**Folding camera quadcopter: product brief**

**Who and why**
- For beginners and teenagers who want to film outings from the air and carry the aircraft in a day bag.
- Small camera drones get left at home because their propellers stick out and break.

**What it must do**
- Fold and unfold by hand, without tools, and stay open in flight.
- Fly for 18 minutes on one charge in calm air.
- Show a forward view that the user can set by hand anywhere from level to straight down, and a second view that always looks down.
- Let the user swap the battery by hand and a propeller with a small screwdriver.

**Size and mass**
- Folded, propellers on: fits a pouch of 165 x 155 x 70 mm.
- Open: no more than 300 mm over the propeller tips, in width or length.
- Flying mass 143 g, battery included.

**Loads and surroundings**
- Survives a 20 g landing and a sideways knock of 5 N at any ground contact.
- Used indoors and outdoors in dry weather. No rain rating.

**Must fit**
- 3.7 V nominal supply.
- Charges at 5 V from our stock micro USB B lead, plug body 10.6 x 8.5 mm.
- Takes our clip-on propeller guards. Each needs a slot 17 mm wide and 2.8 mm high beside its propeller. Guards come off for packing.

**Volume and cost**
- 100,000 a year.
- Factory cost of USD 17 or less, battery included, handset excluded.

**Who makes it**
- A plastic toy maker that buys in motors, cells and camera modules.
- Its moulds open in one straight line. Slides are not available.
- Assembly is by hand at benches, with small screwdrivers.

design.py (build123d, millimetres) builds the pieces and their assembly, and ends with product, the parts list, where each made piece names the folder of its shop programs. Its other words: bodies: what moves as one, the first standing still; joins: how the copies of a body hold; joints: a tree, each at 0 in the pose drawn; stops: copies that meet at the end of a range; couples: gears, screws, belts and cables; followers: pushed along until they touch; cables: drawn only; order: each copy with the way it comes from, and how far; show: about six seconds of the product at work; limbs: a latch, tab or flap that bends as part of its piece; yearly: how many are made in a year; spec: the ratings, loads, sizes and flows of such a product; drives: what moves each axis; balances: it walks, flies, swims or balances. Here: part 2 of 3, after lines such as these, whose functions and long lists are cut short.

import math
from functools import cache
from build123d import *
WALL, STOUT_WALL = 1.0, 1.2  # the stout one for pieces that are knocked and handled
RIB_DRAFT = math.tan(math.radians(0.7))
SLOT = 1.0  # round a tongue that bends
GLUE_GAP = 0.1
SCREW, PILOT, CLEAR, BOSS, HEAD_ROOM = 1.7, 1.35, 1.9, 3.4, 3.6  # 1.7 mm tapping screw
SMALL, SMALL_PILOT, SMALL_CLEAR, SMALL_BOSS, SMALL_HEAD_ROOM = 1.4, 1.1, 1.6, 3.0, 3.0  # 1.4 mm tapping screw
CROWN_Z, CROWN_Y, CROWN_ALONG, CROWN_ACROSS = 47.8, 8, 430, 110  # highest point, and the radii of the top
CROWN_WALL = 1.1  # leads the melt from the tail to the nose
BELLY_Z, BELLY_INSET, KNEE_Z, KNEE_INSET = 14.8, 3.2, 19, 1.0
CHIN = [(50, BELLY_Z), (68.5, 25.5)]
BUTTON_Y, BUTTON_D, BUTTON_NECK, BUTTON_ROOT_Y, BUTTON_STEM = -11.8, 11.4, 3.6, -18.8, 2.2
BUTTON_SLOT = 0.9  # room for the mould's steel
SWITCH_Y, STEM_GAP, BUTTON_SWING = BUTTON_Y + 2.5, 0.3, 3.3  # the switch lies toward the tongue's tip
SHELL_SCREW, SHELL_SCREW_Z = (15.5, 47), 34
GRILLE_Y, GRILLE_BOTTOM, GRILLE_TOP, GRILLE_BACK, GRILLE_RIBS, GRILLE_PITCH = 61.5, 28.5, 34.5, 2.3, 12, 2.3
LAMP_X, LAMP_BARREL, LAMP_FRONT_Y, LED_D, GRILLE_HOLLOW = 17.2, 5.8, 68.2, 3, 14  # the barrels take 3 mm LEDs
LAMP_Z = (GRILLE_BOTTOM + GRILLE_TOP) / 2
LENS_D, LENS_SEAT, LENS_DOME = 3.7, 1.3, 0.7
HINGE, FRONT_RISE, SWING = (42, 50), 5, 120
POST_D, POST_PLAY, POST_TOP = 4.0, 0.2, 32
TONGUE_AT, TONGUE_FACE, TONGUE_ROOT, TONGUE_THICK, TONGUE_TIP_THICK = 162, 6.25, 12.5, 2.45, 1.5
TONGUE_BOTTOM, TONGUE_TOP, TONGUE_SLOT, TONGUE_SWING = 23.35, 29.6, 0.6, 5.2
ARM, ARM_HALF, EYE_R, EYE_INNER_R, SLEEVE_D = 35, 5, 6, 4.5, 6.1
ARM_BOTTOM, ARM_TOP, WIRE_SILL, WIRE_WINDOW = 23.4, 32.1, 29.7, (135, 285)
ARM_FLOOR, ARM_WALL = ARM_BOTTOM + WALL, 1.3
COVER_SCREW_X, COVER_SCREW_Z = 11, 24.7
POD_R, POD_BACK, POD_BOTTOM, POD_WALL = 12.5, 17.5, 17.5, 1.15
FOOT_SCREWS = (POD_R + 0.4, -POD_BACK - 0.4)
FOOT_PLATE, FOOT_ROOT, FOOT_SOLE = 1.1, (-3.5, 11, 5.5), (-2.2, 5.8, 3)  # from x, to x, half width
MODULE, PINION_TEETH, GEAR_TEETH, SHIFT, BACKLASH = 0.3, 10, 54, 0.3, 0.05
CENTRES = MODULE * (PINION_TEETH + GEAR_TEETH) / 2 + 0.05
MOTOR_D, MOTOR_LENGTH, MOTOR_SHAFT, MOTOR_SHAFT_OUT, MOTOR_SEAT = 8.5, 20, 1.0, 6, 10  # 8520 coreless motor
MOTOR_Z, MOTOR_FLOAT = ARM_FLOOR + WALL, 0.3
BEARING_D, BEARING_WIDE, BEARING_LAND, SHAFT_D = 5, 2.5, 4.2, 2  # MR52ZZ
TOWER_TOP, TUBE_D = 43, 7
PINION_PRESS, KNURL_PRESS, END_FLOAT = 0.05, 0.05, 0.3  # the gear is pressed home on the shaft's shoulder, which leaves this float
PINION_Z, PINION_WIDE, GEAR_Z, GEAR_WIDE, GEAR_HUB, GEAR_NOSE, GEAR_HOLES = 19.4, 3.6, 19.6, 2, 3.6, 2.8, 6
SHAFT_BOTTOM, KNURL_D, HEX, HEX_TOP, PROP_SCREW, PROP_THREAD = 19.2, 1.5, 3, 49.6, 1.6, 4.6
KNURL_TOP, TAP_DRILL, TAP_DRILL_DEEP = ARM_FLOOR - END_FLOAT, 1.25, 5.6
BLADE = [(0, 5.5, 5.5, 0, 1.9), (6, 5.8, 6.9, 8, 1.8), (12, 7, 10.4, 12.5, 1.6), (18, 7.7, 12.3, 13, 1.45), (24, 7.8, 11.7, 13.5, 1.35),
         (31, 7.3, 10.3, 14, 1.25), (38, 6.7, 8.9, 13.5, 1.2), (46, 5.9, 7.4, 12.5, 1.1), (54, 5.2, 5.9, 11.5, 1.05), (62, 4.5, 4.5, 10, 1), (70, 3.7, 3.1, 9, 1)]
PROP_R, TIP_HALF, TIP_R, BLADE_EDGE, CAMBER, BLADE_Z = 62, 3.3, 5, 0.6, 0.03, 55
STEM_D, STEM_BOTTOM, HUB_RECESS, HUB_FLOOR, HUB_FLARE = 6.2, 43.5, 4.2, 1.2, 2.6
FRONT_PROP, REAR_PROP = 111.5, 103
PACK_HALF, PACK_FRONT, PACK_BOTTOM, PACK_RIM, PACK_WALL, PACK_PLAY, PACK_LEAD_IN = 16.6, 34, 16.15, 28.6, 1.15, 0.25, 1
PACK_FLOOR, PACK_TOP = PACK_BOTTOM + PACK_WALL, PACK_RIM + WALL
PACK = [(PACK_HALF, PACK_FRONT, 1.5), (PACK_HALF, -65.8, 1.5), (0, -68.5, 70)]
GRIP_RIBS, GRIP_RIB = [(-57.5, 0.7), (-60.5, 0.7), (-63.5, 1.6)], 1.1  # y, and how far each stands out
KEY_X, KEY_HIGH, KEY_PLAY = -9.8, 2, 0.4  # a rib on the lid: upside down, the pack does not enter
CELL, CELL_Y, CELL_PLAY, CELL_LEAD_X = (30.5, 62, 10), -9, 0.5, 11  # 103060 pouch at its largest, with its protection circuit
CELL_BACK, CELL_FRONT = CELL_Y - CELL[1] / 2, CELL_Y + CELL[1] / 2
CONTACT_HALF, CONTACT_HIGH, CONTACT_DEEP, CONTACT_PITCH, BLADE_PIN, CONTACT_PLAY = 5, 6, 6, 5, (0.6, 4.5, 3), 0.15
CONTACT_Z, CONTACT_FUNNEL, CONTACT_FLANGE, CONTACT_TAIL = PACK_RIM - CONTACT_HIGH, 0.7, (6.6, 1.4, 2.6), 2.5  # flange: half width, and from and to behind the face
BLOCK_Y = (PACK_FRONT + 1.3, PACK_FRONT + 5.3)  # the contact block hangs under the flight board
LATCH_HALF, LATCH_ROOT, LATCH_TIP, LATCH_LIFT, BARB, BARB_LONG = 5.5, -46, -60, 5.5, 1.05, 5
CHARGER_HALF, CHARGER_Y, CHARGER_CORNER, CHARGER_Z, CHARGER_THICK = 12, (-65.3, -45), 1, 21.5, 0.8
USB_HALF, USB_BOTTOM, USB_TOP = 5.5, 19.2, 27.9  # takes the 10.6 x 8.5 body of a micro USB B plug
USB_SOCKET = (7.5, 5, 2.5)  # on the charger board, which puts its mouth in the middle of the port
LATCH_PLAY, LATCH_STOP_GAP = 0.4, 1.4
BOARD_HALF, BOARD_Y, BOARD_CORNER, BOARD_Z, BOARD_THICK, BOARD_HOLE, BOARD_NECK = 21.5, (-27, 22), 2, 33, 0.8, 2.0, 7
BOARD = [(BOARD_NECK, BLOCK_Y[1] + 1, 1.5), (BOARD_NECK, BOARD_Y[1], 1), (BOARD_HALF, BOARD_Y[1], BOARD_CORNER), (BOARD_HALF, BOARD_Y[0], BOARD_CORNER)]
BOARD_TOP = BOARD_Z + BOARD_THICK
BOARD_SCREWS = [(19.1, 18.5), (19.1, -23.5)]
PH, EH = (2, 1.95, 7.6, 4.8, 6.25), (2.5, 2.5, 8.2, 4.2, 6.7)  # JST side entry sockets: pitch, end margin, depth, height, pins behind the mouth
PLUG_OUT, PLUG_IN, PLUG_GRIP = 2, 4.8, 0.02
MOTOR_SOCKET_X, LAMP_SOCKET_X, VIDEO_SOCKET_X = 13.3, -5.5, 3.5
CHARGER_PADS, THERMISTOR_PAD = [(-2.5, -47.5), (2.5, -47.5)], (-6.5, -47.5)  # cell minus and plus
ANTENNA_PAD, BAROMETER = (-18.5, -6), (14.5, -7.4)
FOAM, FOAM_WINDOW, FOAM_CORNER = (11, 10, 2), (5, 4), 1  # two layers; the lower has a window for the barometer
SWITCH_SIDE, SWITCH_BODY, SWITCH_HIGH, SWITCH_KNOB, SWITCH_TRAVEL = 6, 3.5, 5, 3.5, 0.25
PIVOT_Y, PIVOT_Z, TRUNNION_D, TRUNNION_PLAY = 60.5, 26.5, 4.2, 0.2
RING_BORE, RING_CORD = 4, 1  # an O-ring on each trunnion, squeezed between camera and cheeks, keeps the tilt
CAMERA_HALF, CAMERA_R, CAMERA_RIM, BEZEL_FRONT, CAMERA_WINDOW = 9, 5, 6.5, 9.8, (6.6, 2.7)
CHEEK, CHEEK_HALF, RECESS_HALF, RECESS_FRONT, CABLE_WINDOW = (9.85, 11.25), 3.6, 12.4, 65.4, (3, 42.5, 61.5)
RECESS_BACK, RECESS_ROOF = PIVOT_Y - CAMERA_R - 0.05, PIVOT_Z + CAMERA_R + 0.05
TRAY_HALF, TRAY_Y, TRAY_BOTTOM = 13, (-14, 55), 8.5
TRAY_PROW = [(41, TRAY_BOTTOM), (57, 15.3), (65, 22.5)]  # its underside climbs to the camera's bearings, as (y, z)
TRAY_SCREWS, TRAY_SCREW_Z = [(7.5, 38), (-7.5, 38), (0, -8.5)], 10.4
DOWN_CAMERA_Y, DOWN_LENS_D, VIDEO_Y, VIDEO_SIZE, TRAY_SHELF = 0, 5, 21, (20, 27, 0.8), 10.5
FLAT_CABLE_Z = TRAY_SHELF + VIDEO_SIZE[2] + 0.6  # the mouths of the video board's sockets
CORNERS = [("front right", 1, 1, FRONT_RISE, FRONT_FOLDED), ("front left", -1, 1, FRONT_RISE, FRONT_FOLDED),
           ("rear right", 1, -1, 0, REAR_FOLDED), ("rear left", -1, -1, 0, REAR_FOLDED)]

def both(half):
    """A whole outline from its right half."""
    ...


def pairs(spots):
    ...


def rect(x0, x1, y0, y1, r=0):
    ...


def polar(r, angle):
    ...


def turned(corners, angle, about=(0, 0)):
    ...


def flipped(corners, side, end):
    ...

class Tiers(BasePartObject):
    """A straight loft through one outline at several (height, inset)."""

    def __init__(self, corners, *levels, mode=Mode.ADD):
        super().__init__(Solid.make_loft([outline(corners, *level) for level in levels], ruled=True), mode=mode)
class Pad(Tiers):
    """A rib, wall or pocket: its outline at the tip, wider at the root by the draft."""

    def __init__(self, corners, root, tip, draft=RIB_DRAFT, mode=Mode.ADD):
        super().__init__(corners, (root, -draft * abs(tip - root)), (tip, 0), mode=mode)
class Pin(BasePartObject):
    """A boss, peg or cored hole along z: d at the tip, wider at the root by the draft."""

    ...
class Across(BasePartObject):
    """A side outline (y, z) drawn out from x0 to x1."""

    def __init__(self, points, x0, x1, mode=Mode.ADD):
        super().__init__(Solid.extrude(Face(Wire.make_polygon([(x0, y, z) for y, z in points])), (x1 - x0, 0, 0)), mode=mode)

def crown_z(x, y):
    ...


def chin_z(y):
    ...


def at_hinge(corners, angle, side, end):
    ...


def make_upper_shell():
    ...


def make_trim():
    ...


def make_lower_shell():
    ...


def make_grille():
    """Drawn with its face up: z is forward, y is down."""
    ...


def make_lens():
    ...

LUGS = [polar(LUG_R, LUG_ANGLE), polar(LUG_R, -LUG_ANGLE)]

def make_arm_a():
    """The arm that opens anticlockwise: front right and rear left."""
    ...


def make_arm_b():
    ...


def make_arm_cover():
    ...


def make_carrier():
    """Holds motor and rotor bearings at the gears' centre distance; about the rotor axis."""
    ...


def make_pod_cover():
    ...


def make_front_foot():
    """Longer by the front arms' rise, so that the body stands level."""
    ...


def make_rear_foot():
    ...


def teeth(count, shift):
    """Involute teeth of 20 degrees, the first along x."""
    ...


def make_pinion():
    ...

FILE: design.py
def make_gear():
    """Its hub is pressed home on the shaft's shoulder; under thrust the hub's nose meets only the bearing's inner ring."""
    rim, hub_top = MODULE * GEAR_TEETH / 2 - 1.4, KNURL_TOP - GEAR_Z
    with BuildPart() as part:
        extrude(teeth(GEAR_TEETH, -SHIFT), GEAR_WIDE, dir=(0, 0, 1))
        Pin(2 * rim, GEAR_WIDE, 0.9, mode=Mode.SUBTRACT)
        Pin(GEAR_HUB, 0, hub_top - 0.5)
        Pin(GEAR_NOSE, hub_top - 0.5, hub_top, (GEAR_HUB - GEAR_NOSE) / 2 / 0.5)
        with PolarLocations(4.5, GEAR_HOLES):
            Pin(2.8, 0, GEAR_WIDE, 0, mode=Mode.SUBTRACT)
        Pin(KNURL_D - KNURL_PRESS, 0, hub_top, 0, mode=Mode.SUBTRACT)
        Pin(KNURL_D - KNURL_PRESS, hub_top, hub_top - 0.2, 0.4, mode=Mode.SUBTRACT)
    return part.part


def make_rotor_shaft():
    """A hexagon keys the propeller and rests on the upper bearing; the gear is pressed on the knurled tip, up to its square shoulder."""
    with BuildPart() as part:
        with BuildSketch(Plane.XZ):
            seat, tip = SHAFT_D / 2, KNURL_D / 2
            Polygon((0, SHAFT_BOTTOM), (tip - 0.2, SHAFT_BOTTOM), (tip, SHAFT_BOTTOM + 0.4), (tip, KNURL_TOP), (seat, KNURL_TOP), (seat, TOWER_TOP), (0, TOWER_TOP), align=None)
        revolve(axis=Axis.Z)
        with BuildSketch(Plane.XY.offset(TOWER_TOP)):
            RegularPolygon(HEX / 2, 6, major_radius=False)
        extrude(amount=HEX_TOP - TOWER_TOP)
        Pin(PROP_SCREW, HEX_TOP, HEX_TOP - PROP_THREAD, 0, mode=Mode.SUBTRACT)  # M1.6
        Pin(TAP_DRILL, HEX_TOP, HEX_TOP - TAP_DRILL_DEEP, 0, mode=Mode.SUBTRACT)
    return part.part


def blade_lines(hand):
    """For each station from tip to tip: x, and (y, z, thickness) at one edge, the middle and the other edge."""
    stations = []
    for way, rows in ((-1, BLADE[:0:-1]), (1, BLADE)):
        for r, lead, trail, pitch, thick in rows:
            rise = math.tan(math.radians(pitch))
            arch = CAMBER * (lead + trail) * min(r / 12, 1)
            line = [(-trail, -trail * rise - arch, BLADE_EDGE), ((lead - trail) / 2, (lead - trail) / 2 * rise, thick), (lead, lead * rise - arch, BLADE_EDGE)]
            stations.append((way * r, sorted((way * hand * y, BLADE_Z + z, t) for y, z, t in line)))
    return stations


def propeller(hand):
    sections = []
    for x, line in blade_lines(hand):
        upper, lower = ([(x, y, z + side * t / 2) for y, z, t in line] for side in (1, -1))
        sections.append(Wire([Edge.make_spline(upper), Edge.make_line(upper[-1], lower[-1]), Edge.make_spline(lower[::-1]), Edge.make_line(lower[0], upper[0])]))
    with BuildPart() as part:
        add(Solid.make_loft(sections))
        Pad(both([(40, 16, 0), (PROP_R, TIP_HALF, TIP_R), (PROP_R, -TIP_HALF, TIP_R), (40, -16, 0)]), BLADE_Z - 8, BLADE_Z + 5, 0, mode=Mode.INTERSECT)
        Pin(STEM_D - 0.15, BLADE_Z, STEM_BOTTOM)
        Pin(STEM_D - 0.15, BLADE_Z - 0.3, BLADE_Z - 0.3 - HUB_FLARE, 0.6)
        Pin(HUB_RECESS - 0.1, BLADE_Z + 2, HEX_TOP + HUB_FLOOR, mode=Mode.SUBTRACT)
        Pin(PROP_SCREW + 0.2, BLADE_Z, HEX_TOP, 0, mode=Mode.SUBTRACT)
        with BuildSketch(Plane.XY.offset(HEX_TOP)):
            RegularPolygon(HEX / 2 + 0.02, 6, major_radius=False)
        extrude(amount=STEM_BOTTOM - HEX_TOP, taper=-0.55, mode=Mode.SUBTRACT)
        Pin(HEX, STEM_BOTTOM, STEM_BOTTOM + 0.5, 0.9, mode=Mode.SUBTRACT)
    return part.part


def make_propeller_a():
    """Turns anticlockwise."""
    return propeller(1)


def make_propeller_b():
    return propeller(-1)


# ---------------------------------------------------------------- Cameras
def make_camera_shell():
    """About the pivot, z forward."""
    with BuildPart() as part:
        for wall, mode in ((0, Mode.ADD), (STOUT_WALL, Mode.SUBTRACT)):
            half, r = CAMERA_HALF - wall, CAMERA_R - wall
            with BuildPart(mode=mode):
                Cylinder(r, 2 * CAMERA_HALF + 1, rotation=(0, 90, 0))
                Tiers(rect(-half, half, -r - 1, r + 1), (0, 0), (-CAMERA_R - 1, 0.1), mode=Mode.INTERSECT)
                Tiers(rect(-half, half, -r, r), (0, 0), (CAMERA_RIM, -0.07 if wall else 0.07))
        for side in (1, -1):
            with Locations((side * (CAMERA_HALF + CHEEK[1]) / 2, 0, 0)):
                Cylinder(TRUNNION_D / 2, CHEEK[1] - CAMERA_HALF + 0.8, rotation=(0, 90, 0))
        Pad(rect(-2.8, 2.8, -1, 2), 0, -CAMERA_R - 1, 0, mode=Mode.SUBTRACT)  # way for the flat cable
    return part.part


def make_camera_bezel():
    x, y = CAMERA_WINDOW
    inner = CAMERA_HALF - STOUT_WALL, CAMERA_R - STOUT_WALL
    with BuildPart() as part:
        Tiers(rect(-CAMERA_HALF, CAMERA_HALF, -CAMERA_R, CAMERA_R, 1.6), (CAMERA_RIM, 0.07), (BEZEL_FRONT - 1.2, 0.1), (BEZEL_FRONT, 1.1))
        Pad(rect(-inner[0], inner[0], -inner[1], inner[1], 0.5), CAMERA_RIM, CAMERA_RIM - 1, 0)
        Pad(rect(-x, x, -y, y, 2), CAMERA_RIM - 2, BEZEL_FRONT, mode=Mode.SUBTRACT)
    return part.part


def above_tray():
    """All that lies above the tray's rim, which climbs the chin to the camera's bearings."""
    back = PIVOT_Y - CHEEK_HALF
    with BuildPart() as part:
        Across([(-40, BELLY_Z), (CHIN[0][0] + 0.3, BELLY_Z), (back - 0.8, chin_z(back - 0.8) - 0.2), (back, PIVOT_Z), (100, PIVOT_Z), (100, 60), (-40, 60)], -50, 50)
        with Locations((0, PIVOT_Y, PIVOT_Z)):
            Cylinder((TRUNNION_D + TRUNNION_PLAY) / 2, 100, rotation=(0, 90, 0))
    return part.part


TRAY_PLAN = rect(-TRAY_HALF, TRAY_HALF, *TRAY_Y, 3)


@cache
def tray_skin(wall):
    """The tray with its cheeks, or the room that a wall leaves in it."""
    with BuildPart() as part:
        Tiers(TRAY_PLAN, (BELLY_Z + 4 + wall, wall), (TRAY_BOTTOM + 1 + 0.4 * wall, 0.3 + wall), (TRAY_BOTTOM + wall, 1.2 + 0.5 * wall))
        for side in () if wall else (1, -1):
            Pad(rect(side * CHEEK[0], side * CHEEK[1], TRAY_Y[1] - 3, PIVOT_Y + CHEEK_HALF), PIVOT_Z, TRAY_BOTTOM + 1)
        prow = [(y - 0.3 * wall, z + wall) for y, z in TRAY_PROW]
        Across([(prow[0][0], 0), *prow, (prow[-1][0], 0)], -20, 20, mode=Mode.SUBTRACT)
    return part.part


def make_belly_tray():
    floor = TRAY_BOTTOM + WALL
    with BuildPart() as part:
        add(tray_skin(0))
        add(tray_skin(WALL), mode=Mode.SUBTRACT)
        for side in (1, -1):  # the cheeks are rooted in the side walls
            with BuildPart():
                Pad(rect(side * (CHEEK[0] + 0.1), side * TRAY_HALF, CHIN[0][0] - 2, PIVOT_Y), TRAY_BOTTOM, PIVOT_Z)
                add(tray_skin(WALL / 2), mode=Mode.INTERSECT)
        add(above_tray(), mode=Mode.SUBTRACT)
        with Locations(*TRAY_SCREWS):
            Pin(HEAD_ROOM + 2 * WALL, floor - 0.5, TRAY_SCREW_Z + WALL)
            Pin(HEAD_ROOM, TRAY_BOTTOM - 1, TRAY_SCREW_Z, mode=Mode.SUBTRACT)
            Pin(CLEAR, TRAY_BOTTOM, BELLY_Z, 0, mode=Mode.SUBTRACT)
        with Locations((0, DOWN_CAMERA_Y)):
            Pin(DOWN_LENS_D + 2.2, floor - 0.5, TRAY_SHELF)
            Pin(DOWN_LENS_D + 2 * GLUE_GAP, TRAY_BOTTOM, TRAY_SHELF, 0, mode=Mode.SUBTRACT)
        for side in (1, -1):  # shelves for the video board
            Pad(rect(side * 8, side * 9.2, VIDEO_Y - VIDEO_SIZE[1] / 2, VIDEO_Y + VIDEO_SIZE[1] / 2), floor - 0.5, TRAY_SHELF)
        with BuildSketch(Plane.XY.offset(TRAY_BOTTOM)):
            with Locations((0, VIDEO_Y)), GridLocations(3, 0, 5, 1):
                SlotOverall(22, 1.4, rotation=90)
        extrude(amount=WALL, mode=Mode.SUBTRACT)
    return part.part


# ---------------------------------------------------------------- Battery
def pack_notches():
    """For the socket in front and the charging port behind."""
    with BuildPart() as part:
        Pad(rect(-CONTACT_HALF - GLUE_GAP, CONTACT_HALF + GLUE_GAP, PACK_FRONT - CONTACT_DEEP, PACK_FRONT + 5), PACK_RIM + 1, CONTACT_Z)
        Pad(rect(-USB_HALF, USB_HALF, -75, CHARGER_Y[0] + 0.5), PACK_RIM + 1, USB_BOTTOM)
    return part.part


@cache
def pack_skin(wall):
    """The case with the lead-in under its nose, or the room that a wall leaves in it."""
    lean = RIB_DRAFT * (PACK_RIM - PACK_BOTTOM)
    y = PACK_FRONT - lean - PACK_LEAD_IN - wall * math.sqrt(2)
    with BuildPart() as part:
        Tiers(both(PACK), (PACK_RIM + wall, wall), (PACK_BOTTOM + wall, wall + lean))
        Across([(y, PACK_BOTTOM), (y + 5, PACK_BOTTOM + 5), (y + 5, PACK_BOTTOM)], -20, 20, mode=Mode.SUBTRACT)
    return part.part


def make_battery_case():
    root, inside = PACK_FLOOR - 0.5, PACK_HALF - 0.7
    flange, flange_front, flange_back = CONTACT_FLANGE[0], PACK_FRONT - CONTACT_FLANGE[1], PACK_FRONT - CONTACT_FLANGE[2]
    with BuildPart() as part:
        add(pack_skin(0))
        add(pack_skin(PACK_WALL), mode=Mode.SUBTRACT)
        # A rib behind the cell, and a bulkhead that takes its whole face in a crash, with ways for its leads
        Pad(rect(-inside, inside, CELL_BACK - CELL_PLAY - WALL, CELL_BACK - CELL_PLAY), root, PACK_FLOOR + 3)
        Pad(rect(-inside, inside, CELL_FRONT + CELL_PLAY, CELL_FRONT + CELL_PLAY + WALL), root, PACK_FLOOR + CELL[2])
        with Locations(*pairs([(CELL_LEAD_X, CELL_FRONT)])):
            Pad(rect(-1.3, 1.3, 0, 3), PACK_RIM, CONTACT_Z + 1.8, mode=Mode.SUBTRACT)
        # A slot that traps the socket's flanges, tied to the bulkhead by the ribs on which the socket sits
        Pad(rect(-flange - STOUT_WALL, flange + STOUT_WALL, flange_back - STOUT_WALL, PACK_FRONT - 0.8), PACK_FLOOR - 0.2, PACK_RIM)
        Pad(rect(-flange, flange, flange_back, flange_front), PACK_RIM, PACK_FLOOR + 1, mode=Mode.SUBTRACT)
        for side in (1, -1):
            Pad(rect(side * 3.5, side * (3.5 + WALL), CELL_FRONT + WALL, flange_back - WALL / 2), root, CONTACT_Z)
            Pad(rect(side * (CHARGER_HALF - 1), side * (CHARGER_HALF + 1.1), CHARGER_Y[0] + 2, CHARGER_Y[1] + 1.1), root, CHARGER_Z + CHARGER_THICK)
            for y, out in GRIP_RIBS:
                Pad(rect(side * (PACK_HALF - 0.5), side * (PACK_HALF + out), y - GRIP_RIB / 2, y + GRIP_RIB / 2, 0.3), PACK_RIM, PACK_FLOOR)
        Pad(rect(-CHARGER_HALF - 0.1, CHARGER_HALF + 0.1, CHARGER_Y[0], CHARGER_Y[1] + 0.1), PACK_RIM, CHARGER_Z, 0, mode=Mode.SUBTRACT)
        add(pack_notches(), mode=Mode.SUBTRACT)
        # The latch: a tongue in the floor, whose barb is pressed up through the window in the belly
        with BuildSketch(Plane.XY.offset(PACK_BOTTOM)):
            for grow, mode in ((SLOT, Mode.ADD), (0, Mode.SUBTRACT)):
                with Locations((0, LATCH_ROOT)):
                    Rectangle(2 * (LATCH_HALF + grow), LATCH_ROOT - LATCH_TIP + grow, align=(Align.CENTER, Align.MAX), mode=mode)
        extrude(amount=PACK_WALL, mode=Mode.SUBTRACT)
        Across([(LATCH_TIP, PACK_BOTTOM), (LATCH_TIP, PACK_BOTTOM - BARB), (LATCH_TIP + 2, PACK_BOTTOM - BARB), (LATCH_TIP + BARB_LONG, PACK_BOTTOM)], -LATCH_HALF, LATCH_HALF)
        Pad(rect(1 - LATCH_HALF, LATCH_HALF - 1, LATCH_TIP + 0.5, LATCH_TIP + 1.5), root, CHARGER_Z - LATCH_STOP_GAP)  # meets the charger board before the tongue is overbent
    return part.part


def make_battery_lid():
    with BuildPart() as part:
        Tiers(both(PACK), (PACK_RIM, 0), (PACK_TOP - 0.4, 0), (PACK_TOP, 0.4))
        Pad(rect(KEY_X - WALL / 2, KEY_X + WALL / 2, PACK[1][1], PACK_FRONT - 0.5), PACK_TOP - 0.2, PACK_TOP + KEY_HIGH)
        for side in (1, -1):  # lips that locate it
            for y in (-58, CELL_Y - 10, PACK_FRONT - 7):
                Pad(rect(side * (PACK_HALF - PACK_WALL - 0.1), side * (PACK_HALF - PACK_WALL - WALL - 0.1), y - 4, y + 4), PACK_RIM, PACK_RIM - 1, 0)
        Pad(rect(-USB_HALF + 0.1, USB_HALF - 0.1, CHARGER_Y[0] - 2, CHARGER_Y[0] - 1), PACK_RIM, USB_TOP, 0)  # edges the charging port
        with BuildSketch(Plane.XY.offset(PACK_RIM)):  # lets the charger's warmth and its lamp's light out
            with Locations((0, sum(CHARGER_Y) / 2)), GridLocations(2.8, 0, 5, 1):
                SlotOverall(14, 1.4, rotation=90)
        extrude(amount=WALL, mode=Mode.SUBTRACT)
    return part.part


def make_charger_board():
    with BuildPart() as part:
        Pad(rect(-CHARGER_HALF, CHARGER_HALF, *CHARGER_Y, CHARGER_CORNER), 0, CHARGER_THICK, 0)
    return part.part


# ---------------------------------------------------------------- Flight board
def make_flight_board():
    with BuildPart() as part:
        Pad(both(BOARD), 0, BOARD_THICK, 0)
        with Locations(*pairs(BOARD_SCREWS)):
            Pin(BOARD_HOLE, 0, BOARD_THICK, 0, mode=Mode.SUBTRACT)
    return part.part


def centred(x, y, r):
    return rect(-x / 2, x / 2, -y / 2, y / 2, r)


def make_barometer_foam():
    """Taped on both faces before it is cut, so that no tape lies over the window."""
    with BuildPart() as part:
        Pad(centred(*FOAM[:2], FOAM_CORNER), 0, FOAM[2], 0)
        Pad(centred(*FOAM_WINDOW, FOAM_CORNER / 2), 0, FOAM[2], 0, mode=Mode.SUBTRACT)
    return part.part


def make_barometer_cap():
    """Bare open-cell foam, through which the barometer breathes."""
    with BuildPart() as part:
        Pad(centred(*FOAM[:2], FOAM_CORNER), 0, FOAM[2], 0)
    return part.part


# ---------------------------------------------------------------- Bought parts
def tapping_screw(d, length):
    head, high, point = 1.9 * d, 0.83 * d, 0.8 * d
    with BuildPart() as part:
        with BuildSketch(Plane.XZ):
            Polygon((0, -length), (0.1 * d, -length), (d / 2, point - length), (d / 2, 0), (head / 2, 0), (head / 2, 0.55 * high), (0.35 * head, high), (0, high), align=None)
        revolve(axis=Axis.Z)
        cross_recess(head, high)
    return part.part


def cross_recess(head, high):
    for angle in (0, 90):
        Pad(turned(rect(-0.27 * head, 0.27 * head, -0.07 * head, 0.07 * head), angle), high, 0.45 * high, 0, mode=Mode.SUBTRACT)


def make_long_screw():
    return tapping_screw(SCREW, 6)


def make_short_screw():
    return tapping_screw(SCREW, 5)


def make_small_screw():
    return tapping_screw(SMALL, 5)


def make_carrier_screw():
    return tapping_screw(SMALL, 6)


def make_propeller_screw():
    head, high = 3.2, 1.3
    with BuildPart() as part:
        with BuildSketch(Plane.XZ):
            Polygon((0, -5), (PROP_SCREW / 2, -5), (PROP_SCREW / 2, 0), (head / 2, 0), (head / 2, 0.6), (1, high), (0, high), align=None)
        revolve(axis=Axis.Z)
        cross_recess(head, high)
    return part.part


def make_motor_can():
    """Shaft down, front face on z = 0."""
    with BuildPart() as part:
        Pin(MOTOR_D, 0, MOTOR_LENGTH, 0)
        chamfer(part.edges().filter_by(GeomType.CIRCLE), 0.3)
        Pin(3.5, 0, -0.6, 0)
        Pin(MOTOR_D - 1.6, 1, MOTOR_LENGTH - 3, 0, mode=Mode.SUBTRACT)
        Pin(MOTOR_SHAFT + 0.04, -1, MOTOR_LENGTH - 1, 0, mode=Mode.SUBTRACT)
        with Locations((-1.8, 0.7), (-1.8, -0.7)):
            Pin(1, MOTOR_LENGTH, MOTOR_LENGTH + 1.1, 0)  # terminals
    return part.part


def make_motor_rotor():
    with BuildPart() as part:
        Pin(MOTOR_SHAFT, -MOTOR_SHAFT_OUT, MOTOR_LENGTH - 1.2, 0)
        Pin(MOTOR_D - 2, 1.1, MOTOR_LENGTH - 3.1, 0)
    return part.part


def make_bearing_outer_ring():
    with BuildPart() as part:
        Pin(BEARING_D, 0, BEARING_WIDE, 0)
        for face, way in ((0, 1), (BEARING_WIDE, -1)):
            Pin(BEARING_LAND, face, face + way * 0.2, 0, mode=Mode.SUBTRACT)
        Pin(2.94, 0, BEARING_WIDE, 0, mode=Mode.SUBTRACT)
    return part.part


def make_bearing_inner_ring():
    with BuildPart() as part:
        Pin(2.9, 0, BEARING_WIDE, 0)
        Pin(SHAFT_D, 0, BEARING_WIDE, 0, mode=Mode.SUBTRACT)
    return part.part


def make_lamp():
    with BuildPart() as part:
        Pin(3.8, 0, 1, 0)
        Pin(LED_D, 0, 3.66, 0)
        with Locations((0, 0, 3.66)):
            Sphere(LED_D / 2)
        with Locations((1.25, 0), (-1.25, 0)):
            Pad(rect(-0.25, 0.25, -0.25, 0.25), 0, -4, 0)
    return part.part


def socket(series, ways):
    """JST, side entry: its mouth is at y = 0 and faces +y."""
    pitch, margin, deep, high, _ = series
    half = (ways - 1) * pitch / 2 + margin
    with BuildPart() as part:
        Pad(rect(-half, half, -deep, 0), 0, high, 0)
        Pad(rect(0.6 - half, half - 0.6, -PLUG_IN, 0), 0.6, high - 0.6, 0, mode=Mode.SUBTRACT)
        Pad(rect(-0.6, 0.6, -PLUG_IN, 0), 1, high, 0, mode=Mode.SUBTRACT)
    return part.part


def plug(series, ways):
    pitch, margin, _, high, _ = series
    half = (ways - 1) * pitch / 2 + margin
    with BuildPart() as part:
        Pad(rect(0.6 - half - PLUG_GRIP, half - 0.6 + PLUG_GRIP, -PLUG_IN, PLUG_OUT), 0.6, high - 0.6, 0)
        Pad(rect(-half + 0.05, half - 0.05, PLUG_OUT - 1, PLUG_OUT), 0.3, high - 0.3, 0)
        Pad(rect(-0.5, 0.5, -PLUG_IN, PLUG_OUT), 1, high - 0.1, 0)  # key
    return part.part


def make_motor_socket():
    return socket(EH, 2)


def make_motor_plug():
    return plug(EH, 2)


def make_two_way_socket():
    return socket(PH, 2)


def make_two_way_plug():
    return plug(PH, 2)


def make_four_way_socket():
    return socket(PH, 4)


def make_four_way_plug():
    return plug(PH, 4)


def make_switch():
    with BuildPart() as part:
        Pad(rect(-SWITCH_SIDE / 2, SWITCH_SIDE / 2, -SWITCH_SIDE / 2, SWITCH_SIDE / 2), 0, SWITCH_BODY, 0)
        Pin(SWITCH_KNOB + 0.1, SWITCH_BODY, 1 - SWITCH_TRAVEL, 0, mode=Mode.SUBTRACT)
    return part.part


def make_switch_plunger():
    with BuildPart() as part:
        Pin(SWITCH_KNOB, 1, SWITCH_HIGH, 0)
    return part.part


def make_contact_block():
    """Soldered under the flight board; its two pointed blades face aft."""
    thick, reach, high = BLADE_PIN
    low, top, tip = (CONTACT_HIGH - high) / 2, (CONTACT_HIGH + high) / 2, PACK_FRONT - reach
    with BuildPart() as part:
        Pad(rect(-CONTACT_HALF, CONTACT_HALF, *BLOCK_Y), 0, BOARD_Z - CONTACT_Z, 0)
        with BuildPart(), Locations(*pairs([(CONTACT_PITCH / 2, 0)])):
            Pad(both([(thick / 2, BLOCK_Y[0] + 1, 0), (thick / 2, tip + 0.6, 0), (0.1, tip, 0)]), low, top, 0)
            Across([(BLOCK_Y[1], low), (tip + 0.6, low), (tip, low + 0.6), (tip, top - 0.6), (tip + 0.6, top), (BLOCK_Y[1], top)], -10, 10, mode=Mode.INTERSECT)
    return part.part


def make_battery_socket():
    """Two flanges for the case's slot, two solder tails, and a funnel before each contact."""
    thick, reach, high = BLADE_PIN
    half, front, back = CONTACT_FLANGE
    with BuildPart() as part:
        Pad(rect(-CONTACT_HALF, CONTACT_HALF, -CONTACT_DEEP, 0), 0, CONTACT_HIGH, 0)
        Pad(rect(-half, half, -back, -front), 0, CONTACT_HIGH, 0)
        for x in (CONTACT_PITCH / 2, -CONTACT_PITCH / 2):
            Pad(rect(x - thick / 2, x + thick / 2, -CONTACT_DEEP - CONTACT_TAIL, -CONTACT_DEEP), CONTACT_HIGH / 2 - 1, CONTACT_HIGH / 2 + 1, 0)
            with BuildPart(mode=Mode.SUBTRACT):
                for y, grow in ((0, CONTACT_FUNNEL), (-1.1, 0), (-reach - 0.5, 0)):
                    with BuildSketch(Plane.XZ.offset(-y)), Locations((x, CONTACT_HIGH / 2)):
                        Rectangle(thick + 0.04 + 2 * grow, high + 0.8 + grow)
                loft(ruled=True)
    return part.part


def make_charging_socket():
    """Micro USB B: its mouth is at y = 0 and faces aft."""
    x, y, z = USB_SOCKET
    with BuildPart() as part:
        Pad(rect(-x / 2, x / 2, 0, y), 0, z, 0)
        Pad(rect(0.3 - x / 2, x / 2 - 0.3, -1, y - 0.6), 0.3, z - 0.3, 0, mode=Mode.SUBTRACT)
        Pad(rect(-1.8, 1.8, 0.8, y - 0.5), 1.3, 1.9, 0)  # carries the contacts
    return part.part


def make_cell():
    with BuildPart() as part:
        Box(*CELL, align=(Align.CENTER, Align.CENTER, Align.MIN))
        fillet(part.edges().filter_by(Axis.Y), 2)
    return part.part


def make_front_camera():
    x, y = CAMERA_WINDOW
    with BuildPart() as part:
        Pad(rect(-x - 0.6, x + 0.6, -y - 0.8, y + 0.8), CAMERA_RIM - 4, CAMERA_RIM - 1, 0)
        Pad(rect(0.1 - x, x - 0.1, 0.1 - y, y - 0.1, 1.9), CAMERA_RIM - 1, BEZEL_FRONT - 0.8, 0)
        Pin(4.4, CAMERA_RIM, BEZEL_FRONT - 0.1, 0)
        Pin(1.8, BEZEL_FRONT, BEZEL_FRONT - 0.5, 1.2, mode=Mode.SUBTRACT)
    return part.part


def make_friction_ring():
    with BuildPart() as part:
        Torus((RING_BORE + RING_CORD) / 2, RING_CORD / 2)
    return part.part


def make_down_camera():
    with BuildPart() as part:
        Pad(rect(-4, 4, -4, 4), 0, 2.5, 0)
        Pin(DOWN_LENS_D, 0, -2.2, 0)
        Pin(1.8, -2.2, -1.8, 1.2, mode=Mode.SUBTRACT)
    return part.part


def make_video_board():
    x, y, z = VIDEO_SIZE
    with BuildPart() as part:
        Pad(rect(-x / 2, x / 2, -y / 2, y / 2, 1), 0, z, 0)
        Pad(rect(-7, 1, -6, 2), z, z + 1, 0)  # processor
        Pad(rect(3, 8.5, -7, 3), z, z + 1.6, 0)  # radio
        for end in (1, -1):
            Pad(rect(-3.5, 3.5, end * (y / 2 - 3), end * y / 2), z, z + 1.2, 0)  # sockets for the cameras' flat cables
    return part.part


# ---------------------------------------------------------------- Where things stand
def arm_angle(side, end, folded):
    x, y = polar(1, folded)
    return math.degrees(math.atan2(end * y, side * x))


ARMS = [Pos(side * HINGE[0], end * HINGE[1], rise) * Rot(0, 0, arm_angle(side, end, folded)) for _, side, end, rise, folded in CORNERS]
PODS = [arm * Pos(ARM, 0, 0) for arm in ARMS]
MOTORS = [pod * Pos(-CENTRES, 0, MOTOR_Z) for pod in PODS]

ROTORS = [Pos(pod.position) * Rot(0, 0, 90 + side * ((FRONT_PROP if end > 0 else REAR_PROP) - 90)) for pod, (_, side, end, *_) in zip(PODS, CORNERS)]
HANDS = [side * end for _, side, end, *_ in CORNERS]
BEARINGS = [pod * Pos(0, 0, z) for pod in PODS for z in (ARM_FLOOR, TOWER_TOP - BEARING_WIDE)]
FORWARD, UPWARD = Rot(-90, 0, 0), Rot(180, 0, 0)
CAMERA = Pos(0, PIVOT_Y, PIVOT_Z) * FORWARD
LAMPS = [Pos(side * LAMP_X, 0, LAMP_Z) for side in (1, -1)]
SOCKETS = [Pos(side * MOTOR_SOCKET_X, BOARD_Y[end > 0], BOARD_TOP) * Rot(0, 0, 90 - 90 * end) for _, side, end, *_ in CORNERS]
LAMP_SOCKET, VIDEO_SOCKET = (Pos(x, BOARD_Y[1], BOARD_TOP) for x in (LAMP_SOCKET_X, VIDEO_SOCKET_X))

if __name__ == "__main__":
    arm_a, arm_b, arm_cover, carrier, pod_cover = make_arm_a(), make_arm_b(), make_arm_cover(), make_carrier(), make_pod_cover()
    front_foot, rear_foot, pinion, gear, shaft = make_front_foot(), make_rear_foot(), make_pinion(), make_gear(), make_rotor_shaft()
    propeller_a, propeller_b, lens, lamp = make_propeller_a(), make_propeller_b(), make_lens(), make_lamp()
    can, rotor, outer_ring, inner_ring = make_motor_can(), make_motor_rotor(), make_bearing_outer_ring(), make_bearing_inner_ring()
    long_screw, short_screw, small_screw, propeller_screw = make_long_screw(), make_short_screw(), make_small_screw(), make_propeller_screw()
    carrier_screw, motor_socket, motor_plug, friction_ring = make_carrier_screw(), make_motor_socket(), make_motor_plug(), make_friction_ring()
    assembly = Compound(children=[
        Location() * make_lower_shell(),  # Lower shell-1
        Location() * make_upper_shell(),  # Upper shell-1
        Location() * make_trim(),  # Trim-1
        FORWARD * make_grille(),  # Grille-1
        *[at * Pos(0, LAMP_FRONT_Y - LENS_SEAT, 0) * FORWARD * lens for at in LAMPS],  # Lens
        *[at * Pos(0, GRILLE_Y - 0.9, 0) * FORWARD * lamp for at in LAMPS],  # Lamp
        *[at * arm_a for at, hand in zip(ARMS, HANDS) if hand > 0],  # Arm A
        *[at * arm_b for at, hand in zip(ARMS, HANDS) if hand < 0],  # Arm B
        *[at * arm_cover for at in ARMS],  # Arm cover
        *[at * carrier for at in PODS],  # Carrier
        *[at * pod_cover for at in PODS],  # Pod cover
        *[at * front_foot for at in PODS[:2]],  # Front foot
        *[at * rear_foot for at in PODS[2:]],  # Rear foot
        *[at * can for at in MOTORS],  # Motor can
        *[at * rotor for at in MOTORS],  # Motor rotor
        *[at * Pos(0, 0, PINION_Z - MOTOR_Z) * Rot(0, 0, 180 / PINION_TEETH) * pinion for at in MOTORS],  # Pinion
        *[at * Pos(0, 0, GEAR_Z) * gear for at in PODS],  # Gear
        *[at * outer_ring for at in BEARINGS],  # Bearing outer ring
        *[at * inner_ring for at in BEARINGS],  # Bearing inner ring
        *[at * shaft for at in ROTORS],  # Rotor shaft
        *[at * propeller_a for at, hand in zip(ROTORS, HANDS) if hand > 0],  # Propeller A
        *[at * propeller_b for at, hand in zip(ROTORS, HANDS) if hand < 0],  # Propeller B
        *[at * Pos(0, 0, HEX_TOP + HUB_FLOOR) * propeller_screw for at in ROTORS],  # Propeller screw
        *[at * Pos(0, 0, POST_TOP + WALL) * long_screw for at in ARMS],  # Hinge screw
        *[at * Pos(x, y, ARM_BOTTOM) * UPWARD * carrier_screw for at in PODS for x, y in LUGS],  # Carrier screw
        *[at * Pos(COVER_SCREW_X, 0, COVER_SCREW_Z) * UPWARD * small_screw for at in ARMS],  # Cover screw
        *[at * Pos(x, 0, POD_BOTTOM - FOOT_PLATE) * UPWARD * small_screw for at in PODS for x in FOOT_SCREWS],  # Foot screw
        *[Pos(x, y, SHELL_SCREW_Z - WALL) * UPWARD * long_screw for x, y in pairs([SHELL_SCREW])],  # Shell screw
        Pos(0, 0, BOARD_Z) * make_flight_board(),  # Flight board-1
        *[Pos(x, y, BOARD_TOP) * short_screw for x, y in pairs(BOARD_SCREWS)],  # Board screw
        Pos(*BAROMETER, BOARD_TOP) * make_barometer_foam(),  # Barometer foam-1
        Pos(*BAROMETER, BOARD_TOP + FOAM[2]) * make_barometer_cap(),  # Barometer cap-1
        Pos(0, SWITCH_Y, BOARD_TOP) * make_switch(),  # Switch-1
        Pos(0, SWITCH_Y, BOARD_TOP) * make_switch_plunger(),  # Switch plunger-1
        *[at * motor_socket for at in SOCKETS],  # Motor socket
        *[at * motor_plug for at in SOCKETS],  # Motor plug
        LAMP_SOCKET * make_two_way_socket(),  # Two-way socket-1
        LAMP_SOCKET * make_two_way_plug(),  # Two-way plug-1
        VIDEO_SOCKET * make_four_way_socket(),  # Four-way socket-1
        VIDEO_SOCKET * make_four_way_plug(),  # Four-way plug-1
        Pos(0, 0, CONTACT_Z) * make_contact_block(),  # Contact block-1
        Location() * make_battery_case(),  # Battery case-1
        Location() * make_battery_lid(),  # Battery lid-1
        Pos(0, CELL_Y, PACK_FLOOR) * make_cell(),  # Cell-1
        Pos(0, PACK_FRONT, CONTACT_Z) * make_battery_socket(),  # Battery socket-1
        Pos(0, 0, CHARGER_Z) * make_charger_board(),  # Charger board-1
        Pos(0, CHARGER_Y[0], CHARGER_Z + CHARGER_THICK) * make_charging_socket(),  # Charging socket-1
        Location() * make_belly_tray(),  # Belly tray-1
        *[Pos(x, y, TRAY_SCREW_Z) * UPWARD * short_screw for x, y in TRAY_SCREWS],  # Tray screw
        Pos(0, VIDEO_Y, TRAY_SHELF) * make_video_board(),  # Video board-1
        Pos(0, DOWN_CAMERA_Y, TRAY_SHELF) * make_down_camera(),  # Down camera-1
        CAMERA * make_camera_shell(),  # Camera shell-1
        CAMERA * make_camera_bezel(),  # Camera bezel-1
        CAMERA * make_front_camera(),  # Front camera-1
        *[Pos(side * (CAMERA_HALF + CHEEK[0]) / 2, PIVOT_Y, PIVOT_Z) * Rot(0, 90, 0) * friction_ring for side in (1, -1)],  # Friction ring
    ])


# ---------------------------------------------------------------- The product
UP, DOWN, AHEAD, AFT = [0, 0, 1], [0, 0, -1], [0, 1, 0], [0, -1, 0]
GREY, BLACK, SILVER = "#4a4a4c plastic", "black plastic", "#d9dadc paint"
MOTOR_NAME = "coreless brushed DC motor 8520, 3.7 V, 18,000 rpm/V, 0.33 ohm, 1 mm shaft"  # two each are timed for either way of turning
BEARING_NAME = "ball bearing MR52ZZ 2 x 5 x 2.5"
SWITCH_NAME = "tactile push switch 6 x 6 x 5, 12 V 50 mA"
FOLDS = [f"{name} fold" for name, *_ in CORNERS]


def spot(place, x=0, y=0, z=0):
    return list((place * Pos(x, y, z)).position)


def lead(d, finish, *points):
    """A cable through (body, point) corners, each rounded to three diameters or more."""
    bodies, at = [body for body, _ in points], [Vector(*p) for _, p in points]
    ways = [(q - p).normalized() for p, q in zip(at, at[1:])]
    through = [[bodies[0], list(at[0]), list(ways[0])]]
    for body, point, a, b in zip(bodies[1:], at[1:], ways, ways[1:]):
        run = max(3.1 * d * math.tan(math.radians(a.get_angle(b)) / 2), 0.4)
        through += [[body, list(point - a * run), list(a)], [body, list(point + b * run), list(b)]]
    return {"d": d, "finish": f"{finish} plastic", "through": [*through, [bodies[-1], list(at[-1]), list(ways[-1])]]}


def flexing(first, second):
    """One cable of two laid runs, with a free span between them that bends with the joint."""
    return {**first, "through": first["through"] + second["through"]}


def mouth_of(place, series, pin, rise=0):
    """Where a lead leaves its plug; pin counts from the plug's middle."""
    return spot(place, pin * series[0], PLUG_OUT, series[3] / 2 + rise)


def motor_lead(k, pole):
    """24 AWG: down the duct in the cap, along the arm, past the hinge post, round a slack loop over the detent, to the plug."""
    name, side, end, rise, _ = CORNERS[k]
    hand, top, duct, low = HANDS[k], MOTOR_Z + MOTOR_LENGTH + 0.8, ARM - POD_BACK + 1.8, WIRE_SILL + 1.15 + 0.5 * pole
    in_arm = [(ARM - CENTRES - 1.8, 0.5 * pole, top), (duct, 0.5 * pole, top), (duct, 0.5 * pole, low), (13.2, -2.1 * hand, low),
              (9, -2.1 * hand, low), (3, -3.2 * hand, low), (0.6, -3.8 * hand, low)]
    mouth = mouth_of(SOCKETS[k], EH, pole / 2)
    in_stub = [(30, 50.5, low + rise), (23.5, 45.5, low + rise), (31, 40, low + rise), (26, 34.5, low + rise), (19.5, 36.5, low + rise + (end < 0) * 3.5)]
    in_body = [(mouth[0], end * 34, mouth[2] + 0.5 * pole), mouth]
    colour = {(1, 1): "white", (1, -1): "black", (-1, 1): "red", (-1, -1): "blue"}[hand, pole]
    return flexing(lead(0.9, colour, *[(f"{name} arm", spot(ARMS[k], *p)) for p in in_arm]),
                   lead(0.9, colour, *[("frame", p) for p in flipped(in_stub, side, end) + in_body]))


def lamp_lead(side, pole):
    x, mouth = side * LAMP_X + 1.25 * pole, mouth_of(LAMP_SOCKET, PH, pole / 2, 0.35 * side)
    high = BOARD_TOP + 4 + 0.8 * side
    path = [(x, GRILLE_Y - 4.9, LAMP_Z), (x, 54 - 0.5 * side * pole, LAMP_Z), (side * 9 + pole / 2, 54 - 0.5 * side * pole, high), (mouth[0], 42, high), (mouth[0], 29, mouth[2]), mouth]
    return lead(0.6, "red" if pole > 0 else "black", *[("frame", p) for p in path])


def video_lead(k):
    """Pin 1, the supply, is the right-hand one; then ground and the two serial lines."""
    x = 1.5 - k
    mouth, down, low = mouth_of(VIDEO_SOCKET, PH, x), CABLE_WINDOW[1] + 0.8, BELLY_Z - 1.2
    path = [mouth, (mouth[0], 30, mouth[2]), (x, down, mouth[2] - 0.5), (x, down, low), (x, VIDEO_Y + 10.5, low), (x, VIDEO_Y + 7, TRAY_SHELF + VIDEO_SIZE[2])]
    return lead(0.6, ("red", "black", "yellow", "white")[k], *[("frame", p) for p in path])


def camera_lead():
    """The flat cable: out of the camera's back, through a slack fold, and down into the tray to the video board."""
    down, through, socket = RECESS_BACK - 2.2, CABLE_WINDOW[1] + 2.5, VIDEO_Y + VIDEO_SIZE[1] / 2
    fold = [(down, 22), (46.5, 22), (46.5, 20.5), (52, 20.5), (52, 19), (through, 19), (through, 12.2), (socket, FLAT_CABLE_Z)]
    return flexing(lead(0.2, "orange", *[("camera", (0, PIVOT_Y + y, PIVOT_Z - 0.5)) for y in (CAMERA_RIM - 4, 0.5 - CAMERA_R)]),
                   lead(0.2, "orange", *[("frame", (0, y, z)) for y, z in [(down, PIVOT_Z - 2.5), *fold]]))


def down_camera_lead():
    """The flat cable rises in an easy step to its socket's mouth."""
    start, socket = DOWN_CAMERA_Y + 4, VIDEO_Y - VIDEO_SIZE[1] / 2
    path = [(start, TRAY_SHELF + 0.4), (start + 0.7, TRAY_SHELF + 0.4), (socket - 1, FLAT_CABLE_Z), (socket, FLAT_CABLE_Z)]
    return lead(0.2, "orange", *[("frame", (0, y, z)) for y, z in path])


PACK_LEAD_Z = CONTACT_Z + CONTACT_HIGH / 2


def cell_lead(pole):
    """20 AWG: from a corner of the cell, through the bulkhead and round to the socket's tail."""
    x, y = pole * CELL_LEAD_X, PACK_FRONT - CONTACT_DEEP - CONTACT_TAIL / 2 + 0.1
    path = [(x, CELL_FRONT), (x, y), (pole * (CONTACT_PITCH + BLADE_PIN[0]) / 2, y)]
    return lead(1.5, "red" if pole > 0 else "black", *[("battery", (*p, PACK_LEAD_Z)) for p in path])


def charger_lead(colour, x, y):
    path = [(x, CELL_BACK, PACK_LEAD_Z), (x, y, PACK_LEAD_Z), (x, y, CHARGER_Z + CHARGER_THICK)]
    return lead(0.7, colour, *[("battery", p) for p in path])


def corner_parts(k):
    """The copies at one corner."""
    n, pair, hand = k + 1, k // 2 + 1, "A" if HANDS[k] > 0 else "B"
    one = {piece: f"{piece}-{n}" for piece in ("Arm cover", "Carrier", "Pod cover", "Motor can", "Motor rotor", "Pinion", "Gear", "Rotor shaft", "Propeller screw", "Cover screw")}
    two = {piece: [f"{piece}-{2 * n - 1}", f"{piece}-{2 * n}"] for piece in ("Bearing outer ring", "Bearing inner ring", "Carrier screw", "Foot screw")}
    return {**one, **two, "Arm": f"Arm {hand}-{pair}", "Propeller": f"Propeller {hand}-{pair}", "Foot": f"{'Front' if k < 2 else 'Rear'} foot-{k % 2 + 1}"}


def put(copies, way=None, travel=None):
    step = {"put": [copies] if isinstance(copies, str) else copies}
    return {**step, "from": way, "travel": travel} if way else step


def copies(piece, count):
    return [f"{piece}-{n + 1}" for n in range(count)]


BOARD_SOCKETS = [*copies("Motor socket", 4), "Two-way socket-1", "Four-way socket-1"]
TONGUE_BOX = [(29.9, 40.9), (37.6, 53.1)]  # two corners round a detent tongue
bodies, joins, joints, stops, couples, drives, limbs, followers, arm_steps = {"frame": []}, [], [], [], [], [], [], [], []
for k, (name, side, end, rise, folded) in enumerate(CORNERS):
    c, hand, arm, fold = corner_parts(k), HANDS[k], f"{name} arm", FOLDS[k]
    outer, inner = c["Bearing outer ring"], c["Bearing inner ring"]
    bodies[arm] = [c["Arm"], c["Arm cover"], c["Carrier"], c["Pod cover"], c["Foot"], c["Motor can"], c["Cover screw"], *outer, *c["Carrier screw"], *c["Foot screw"]]
    bodies[f"{name} rotor"] = [c["Rotor shaft"], c["Gear"], c["Propeller"], c["Propeller screw"], *inner]
    bodies[f"{name} motor"] = [c["Motor rotor"], c["Pinion"]]
    joins += [[c["Motor can"], c["Carrier"], "press"], [c["Pinion"], c["Motor rotor"], "press"], [c["Gear"], c["Rotor shaft"], "press"],
              *[[ring, c["Carrier"], "press"] for ring in outer],
              *[[ring, c["Rotor shaft"], "press"] for ring in inner],  # only a push fit on the ground shaft
              [c["Propeller screw"], c["Rotor shaft"], "glue"]]  # a weak thread locker, which a screwdriver undoes
    all_open = {other: SWING for other in FOLDS}  # the front arms open first, and the rotors turn only when all four are open
    joints += [
        {"name": fold, "type": "hinge", "on": "frame", "moves": arm, "at": spot(ARMS[k], z=WIRE_SILL), "axis": [0, 0, hand], "range": [0, SWING],
         "holds_by": ["Lower shell-1", c["Arm"]], **({"after": {FOLDS[k - 2]: SWING}} if end < 0 else {})},
        {"name": f"{name} rotor", "type": "hinge", "on": arm, "moves": f"{name} rotor", "at": spot(PODS[k], z=TOWER_TOP), "axis": [0, 0, hand], "after": all_open},
        {"name": f"{name} motor", "type": "hinge", "on": arm, "moves": f"{name} motor", "at": spot(MOTORS[k]), "axis": [0, 0, hand]}]
    stops += [{"joint": fold, "at": angle, "between": [c["Arm"], "Upper shell-1" if end > 0 else "Lower shell-1"]} for angle in (0, SWING)]
    couples.append({"follows": f"{name} motor", "drive": f"{name} rotor", "ratio": -GEAR_TEETH / PINION_TEETH, "between": [c["Pinion"], c["Gear"]]})
    # Hover: 6,700 rpm, 4.3 mN m, 1.85 A. Full throttle on a half-empty cell, after all drops: 7,900 rpm, 6 mN m, 2.5 A, 57 g of thrust. The peak is the 3 A limit's
    drives.append({"joint": f"{name} rotor", "by": [c["Motor can"], c["Motor rotor"]], "rated": 0.0045, "peak": 0.007, "speed": 47400})
    box = flipped(TONGUE_BOX, side, end)
    root = at_hinge([(TONGUE_FACE + TONGUE_THICK / 2, TONGUE_ROOT)], TONGUE_AT, side, end)[0]
    limbs.append({"name": f"{name} detent", "of": "Lower shell-1", "at": [*root, TONGUE_BOTTOM + rise], "axis": [0, 0, hand], "range": [0, TONGUE_SWING],
                  "box": [[pick(p[0] for p in box), pick(p[1] for p in box), z + rise] for pick, z in ((min, TONGUE_BOTTOM - 0.1), (max, TONGUE_TOP + 0.1))]})
    followers.append({"joint": f"{name} detent", "between": [f"{name} detent", c["Arm"]], "toward": -1})
    arm_steps += [
        {"group": f"{name} motor", "steps": [put([c["Motor can"], c["Motor rotor"]]), put(c["Pinion"], DOWN, 8)]},
        {"group": f"{name} drive", "steps": [put(c["Carrier"]), put([outer[0], inner[0]], DOWN, 6), put([outer[1], inner[1]], UP, 6), put(f"@{name} motor", UP, 28)]},
        {"group": arm, "steps": [put(c["Arm"]), put(f"@{name} drive", UP, 18), put(c["Pod cover"], UP, 25), put(c["Carrier screw"], DOWN, 16),
                                 put(c["Rotor shaft"], UP, 32), put(c["Gear"], DOWN, 12), put(c["Arm cover"], UP, 25), put(c["Cover screw"], DOWN, 16),
                                 put(c["Foot"], DOWN, 6), put(c["Foot screw"], DOWN, 30)]}]

bodies["camera"] = ["Camera shell-1", "Camera bezel-1", "Front camera-1", *copies("Friction ring", 2)]
bodies["battery"] = ["Battery case-1", "Battery lid-1", "Cell-1", "Battery socket-1", "Charger board-1", "Charging socket-1"]
bodies["plunger"] = ["Switch plunger-1"]
joints += [
    # Both rings hold the tilt, each against the cheeks of lower shell and tray
    {"name": "camera tilt", "type": "hinge", "on": "frame", "moves": "camera", "at": [0, PIVOT_Y, PIVOT_Z], "axis": [-1, 0, 0], "range": [0, 90], "holds_by": ["Friction ring-1", "Lower shell-1"]},
    {"name": "battery", "type": "slide", "on": "frame", "moves": "battery", "at": [0, CELL_Y, CONTACT_Z], "axis": AFT, "range": [0, 100], "comes_out": True,
     "after": {"battery latch": LATCH_LIFT}, "holds_by": ["Battery case-1", "Lower shell-1"]},
    {"name": "switch", "type": "slide", "on": "frame", "moves": "plunger", "at": [0, SWITCH_Y, BOARD_TOP], "axis": DOWN, "range": [0, SWITCH_TRAVEL]}]
stops += [{"joint": "camera tilt", "at": angle, "between": ["Camera shell-1", "Lower shell-1"]} for angle in (0, 90)]
stops += [{"joint": "battery", "at": 0, "between": ["Battery case-1", "Lower shell-1"]}]
limbs += [
    {"name": "battery latch", "of": "Battery case-1", "at": [0, LATCH_ROOT, PACK_BOTTOM + PACK_WALL / 2], "axis": [-1, 0, 0], "range": [0, LATCH_LIFT],
     "box": [[-LATCH_HALF - 0.4, LATCH_TIP - 0.4, PACK_BOTTOM - BARB - 0.2], [LATCH_HALF + 0.4, LATCH_ROOT, CHARGER_Z - LATCH_STOP_GAP + 0.2]]},
    {"name": "power button", "of": "Upper shell-1", "at": [0, BUTTON_ROOT_Y, crown_z(0, BUTTON_ROOT_Y) - CROWN_WALL / 2], "axis": [-1, 0, 0], "range": [0, BUTTON_SWING],
     "box": [[BUTTON_SLOT - BUTTON_D / 2, BUTTON_ROOT_Y, BOARD_TOP + SWITCH_HIGH - 0.1], [BUTTON_D / 2 - BUTTON_SLOT, BUTTON_Y + BUTTON_D / 2 - BUTTON_SLOT, CROWN_Z + 1]]}]
followers.append({"joint": "switch", "between": ["Switch plunger-1", "power button"], "toward": -1})
joins += [["Trim-1", "Upper shell-1", "glue"],
          ["Barometer foam-1", "Flight board-1", "glue"], ["Barometer cap-1", "Barometer foam-1", "glue"], ["Cell-1", "Battery case-1", "glue"],  # all by double-sided tape
          *[[part, "Flight board-1", "solder"] for part in ("Switch-1", "Contact block-1", *BOARD_SOCKETS)],
          # The plugs hold by their contacts and a friction lock, and pull out by hand
          *[[part.replace("socket", "plug"), part, "press"] for part in BOARD_SOCKETS],
          *[[part, "Grille-1", "glue"] for part in copies("Lens", 2) + copies("Lamp", 2)],
          *[[part, "Battery case-1", "glue"] for part in ("Battery lid-1", "Battery socket-1", "Charger board-1")],
          ["Charging socket-1", "Charger board-1", "solder"],
          ["Video board-1", "Belly tray-1", "glue"], ["Down camera-1", "Belly tray-1", "glue"],
          ["Camera bezel-1", "Camera shell-1", "glue"], ["Front camera-1", "Camera bezel-1", "glue"],
          *[[part, "Camera shell-1", "press"] for part in copies("Friction ring", 2)]]  # only stretched over the trunnions


def moulded(folder, finish=GREY, material="ABS"):
    return {"folder": folder, "material": material, "finish": finish}


def bought(name, finish, grams, material="PA6"):
    return {"bought": name, "finish": finish, "material": material, "grams": grams}


product = {
    "name": "Folding camera quadcopter",
    "yearly": 100000,
    "pieces": {
        "Lower shell": moulded("lower_shell"), "Upper shell": moulded("upper_shell"), "Trim": moulded("trim", SILVER),
        "Grille": moulded("grille", BLACK), "Lens": moulded("lens", "clear", "PC"),
        "Arm A": moulded("arm_a"), "Arm B": moulded("arm_b"), "Arm cover": moulded("arm_cover"), "Carrier": moulded("carrier"), "Pod cover": moulded("pod_cover"),
        "Front foot": moulded("front_foot"), "Rear foot": moulded("rear_foot"),
        "Pinion": moulded("pinion", "white plastic", "PA6"), "Gear": moulded("gear", "white plastic", "acetal (POM)"),
        "Rotor shaft": {"folder": "rotor_shaft", "material": "cold-heading steel C10C", "finish": "zinc steel",
                        "threads": [{"male": False, "d": PROP_SCREW, "pitch": 0.35, "from": [0, 0, HEX_TOP], "to": [0, 0, HEX_TOP - PROP_THREAD]}]},
        "Propeller A": moulded("propeller_a", "#58585a plastic", "PP"), "Propeller B": moulded("propeller_b", "#58585a plastic", "PP"),
        "Battery case": moulded("battery_case"), "Battery lid": moulded("battery_lid"), "Belly tray": moulded("belly_tray"),
        "Camera shell": moulded("camera_shell"), "Camera bezel": moulded("camera_bezel", SILVER),
        "Flight board": {"folder": "flight_board", "material": "FR4", "finish": BLACK},
        "Charger board": {"folder": "charger_board", "material": "FR4", "finish": "green plastic"},
        "Barometer foam": {"folder": "barometer_foam", "material": "foam", "finish": "black rubber"},
        "Barometer cap": {"folder": "barometer_cap", "material": "foam", "finish": "black rubber"},
        "Motor can": bought(MOTOR_NAME, "steel", 4.0, "steel"), "Motor rotor": bought(MOTOR_NAME, "steel", 0.9, "steel"),
        "Bearing outer ring": bought(BEARING_NAME, "steel", 0.14, "steel"), "Bearing inner ring": bought(BEARING_NAME, "steel", 0.05, "steel"),
        "Switch": bought(SWITCH_NAME, BLACK, 0.2), "Switch plunger": bought(SWITCH_NAME, BLACK, 0.04),
        "Motor socket": bought("socket JST S2B-EH, 3 A", "white plastic", 0.16), "Motor plug": bought("keyed plug JST EHR-2, 3 A", "white plastic", 0.1),
        "Two-way socket": bought("socket JST S2B-PH-K, 2 A", "white plastic", 0.12), "Two-way plug": bought("keyed plug JST PHR-2, 2 A", "white plastic", 0.08),
        "Four-way socket": bought("socket JST S4B-PH-K, 2 A", "white plastic", 0.22), "Four-way plug": bought("keyed plug JST PHR-4, 2 A", "white plastic", 0.15),
        "Contact block": bought("right-angle battery connector for circuit boards, 2 blades at 5 mm, 15 A", BLACK, 0.8),
        "Battery socket": bought("flanged battery socket with solder tails, 2 ways at 5 mm, 15 A", BLACK, 0.7),
        "Charging socket": bought("surface-mount socket micro USB B, 1.8 A", "steel", 0.3, "steel"),
        "Cell": bought("lithium polymer pouch cell 103060, 3.7 V 2000 mAh 15C, with 25 A protection circuit and thermistor", "aluminium", 37, "aluminium"),
        "Front camera": bought("camera module 720p with flat cable", BLACK, 0.7), "Down camera": bought("camera module 640 x 480 with flat cable", BLACK, 0.4),
        "Video board": bought("WiFi video module for two cameras, 3.7 V 1 W", "#1f4f8f plastic", 2.2, "FR4"),
        "Lamp": {"bought": "LED 3", "finish": "clear"}, "Friction ring": {"bought": "ORING 4x1", "finish": "black rubber"},
        **{piece: {"bought": "TAPPING 1.7x6", "finish": "blackened steel"} for piece in ("Hinge screw", "Shell screw")},
        **{piece: {"bought": "TAPPING 1.7x5", "finish": "blackened steel"} for piece in ("Board screw", "Tray screw")},
        **{piece: {"bought": "TAPPING 1.4x5", "finish": "blackened steel"} for piece in ("Cover screw", "Foot screw")},
        "Carrier screw": {"bought": "TAPPING 1.4x6", "finish": "blackened steel"},
        "Propeller screw": {"bought": "ISO7045 M1.6x5", "finish": "blackened steel"},
    },
    "bodies": bodies, "joins": joins, "joints": joints, "stops": stops, "couples": couples, "drives": drives, "limbs": limbs, "followers": followers,
    "balances": True,
    # One rail: the cell's 3.7 V (6 A in hover, 10.5 A at full throttle, 12.5 A at most), through two 20 AWG leads, the socket and the contact block on the flight board.
    # From it: four motors, each by a low-side MOSFET with flyback diode and shunt, a 3 A plug and two 24 AWG leads;
    # the two nose lamps (13 mA each) by a MOSFET and the two-way plug; the video board (0.3 A) by a MOSFET and the four-way plug,
    # which also carries its serial line; a 3 V regulator (60 mA) for controller, radio, inertial sensor and barometer.
    # The controller reads the shunts, holds each motor to 3 A, and stops all four when one takes that at a duty too low for a turning rotor.
    # The button wakes the controller and puts it to sleep. The handset's emergency stop turns off all four motor MOSFETs.
    # A watchdog chip resets the controller when its control loop's pulse stays away for 0.1 s; a resistor from each motor MOSFET's gate to ground then holds it off.
    # After a reset the motors wait for a new start command. When the link is lost for 1 s, the controller lands and stops them.
    # In the pack, 5 V from the micro USB socket charges the cell at 1 A through a switching charger (0.3 W lost), which watches its thermistor.
    "cables": [
        *[motor_lead(k, pole) for k in range(4) for pole in (1, -1)],
        *[lamp_lead(side, pole) for side in (1, -1) for pole in (1, -1)],
        *[video_lead(k) for k in range(4)],
        cell_lead(1), cell_lead(-1),
        charger_lead("black", *CHARGER_PADS[0]), charger_lead("red", *CHARGER_PADS[1]), charger_lead("white", *THERMISTOR_PAD),
        camera_lead(), down_camera_lead(),
        # The antennas of radio and video board
        lead(0.6, "grey", *[("frame", (ANTENNA_PAD[0], ANTENNA_PAD[1] + y, BOARD_TOP + z)) for y, z in ((0, 0), (0, 4), (27, 6.5))]),
        lead(0.6, "grey", *[("frame", (9.3, VIDEO_Y + y, TRAY_SHELF + z)) for y, z in ((-5, VIDEO_SIZE[2]), (-8, 3), (-32, 3))]),
    ],
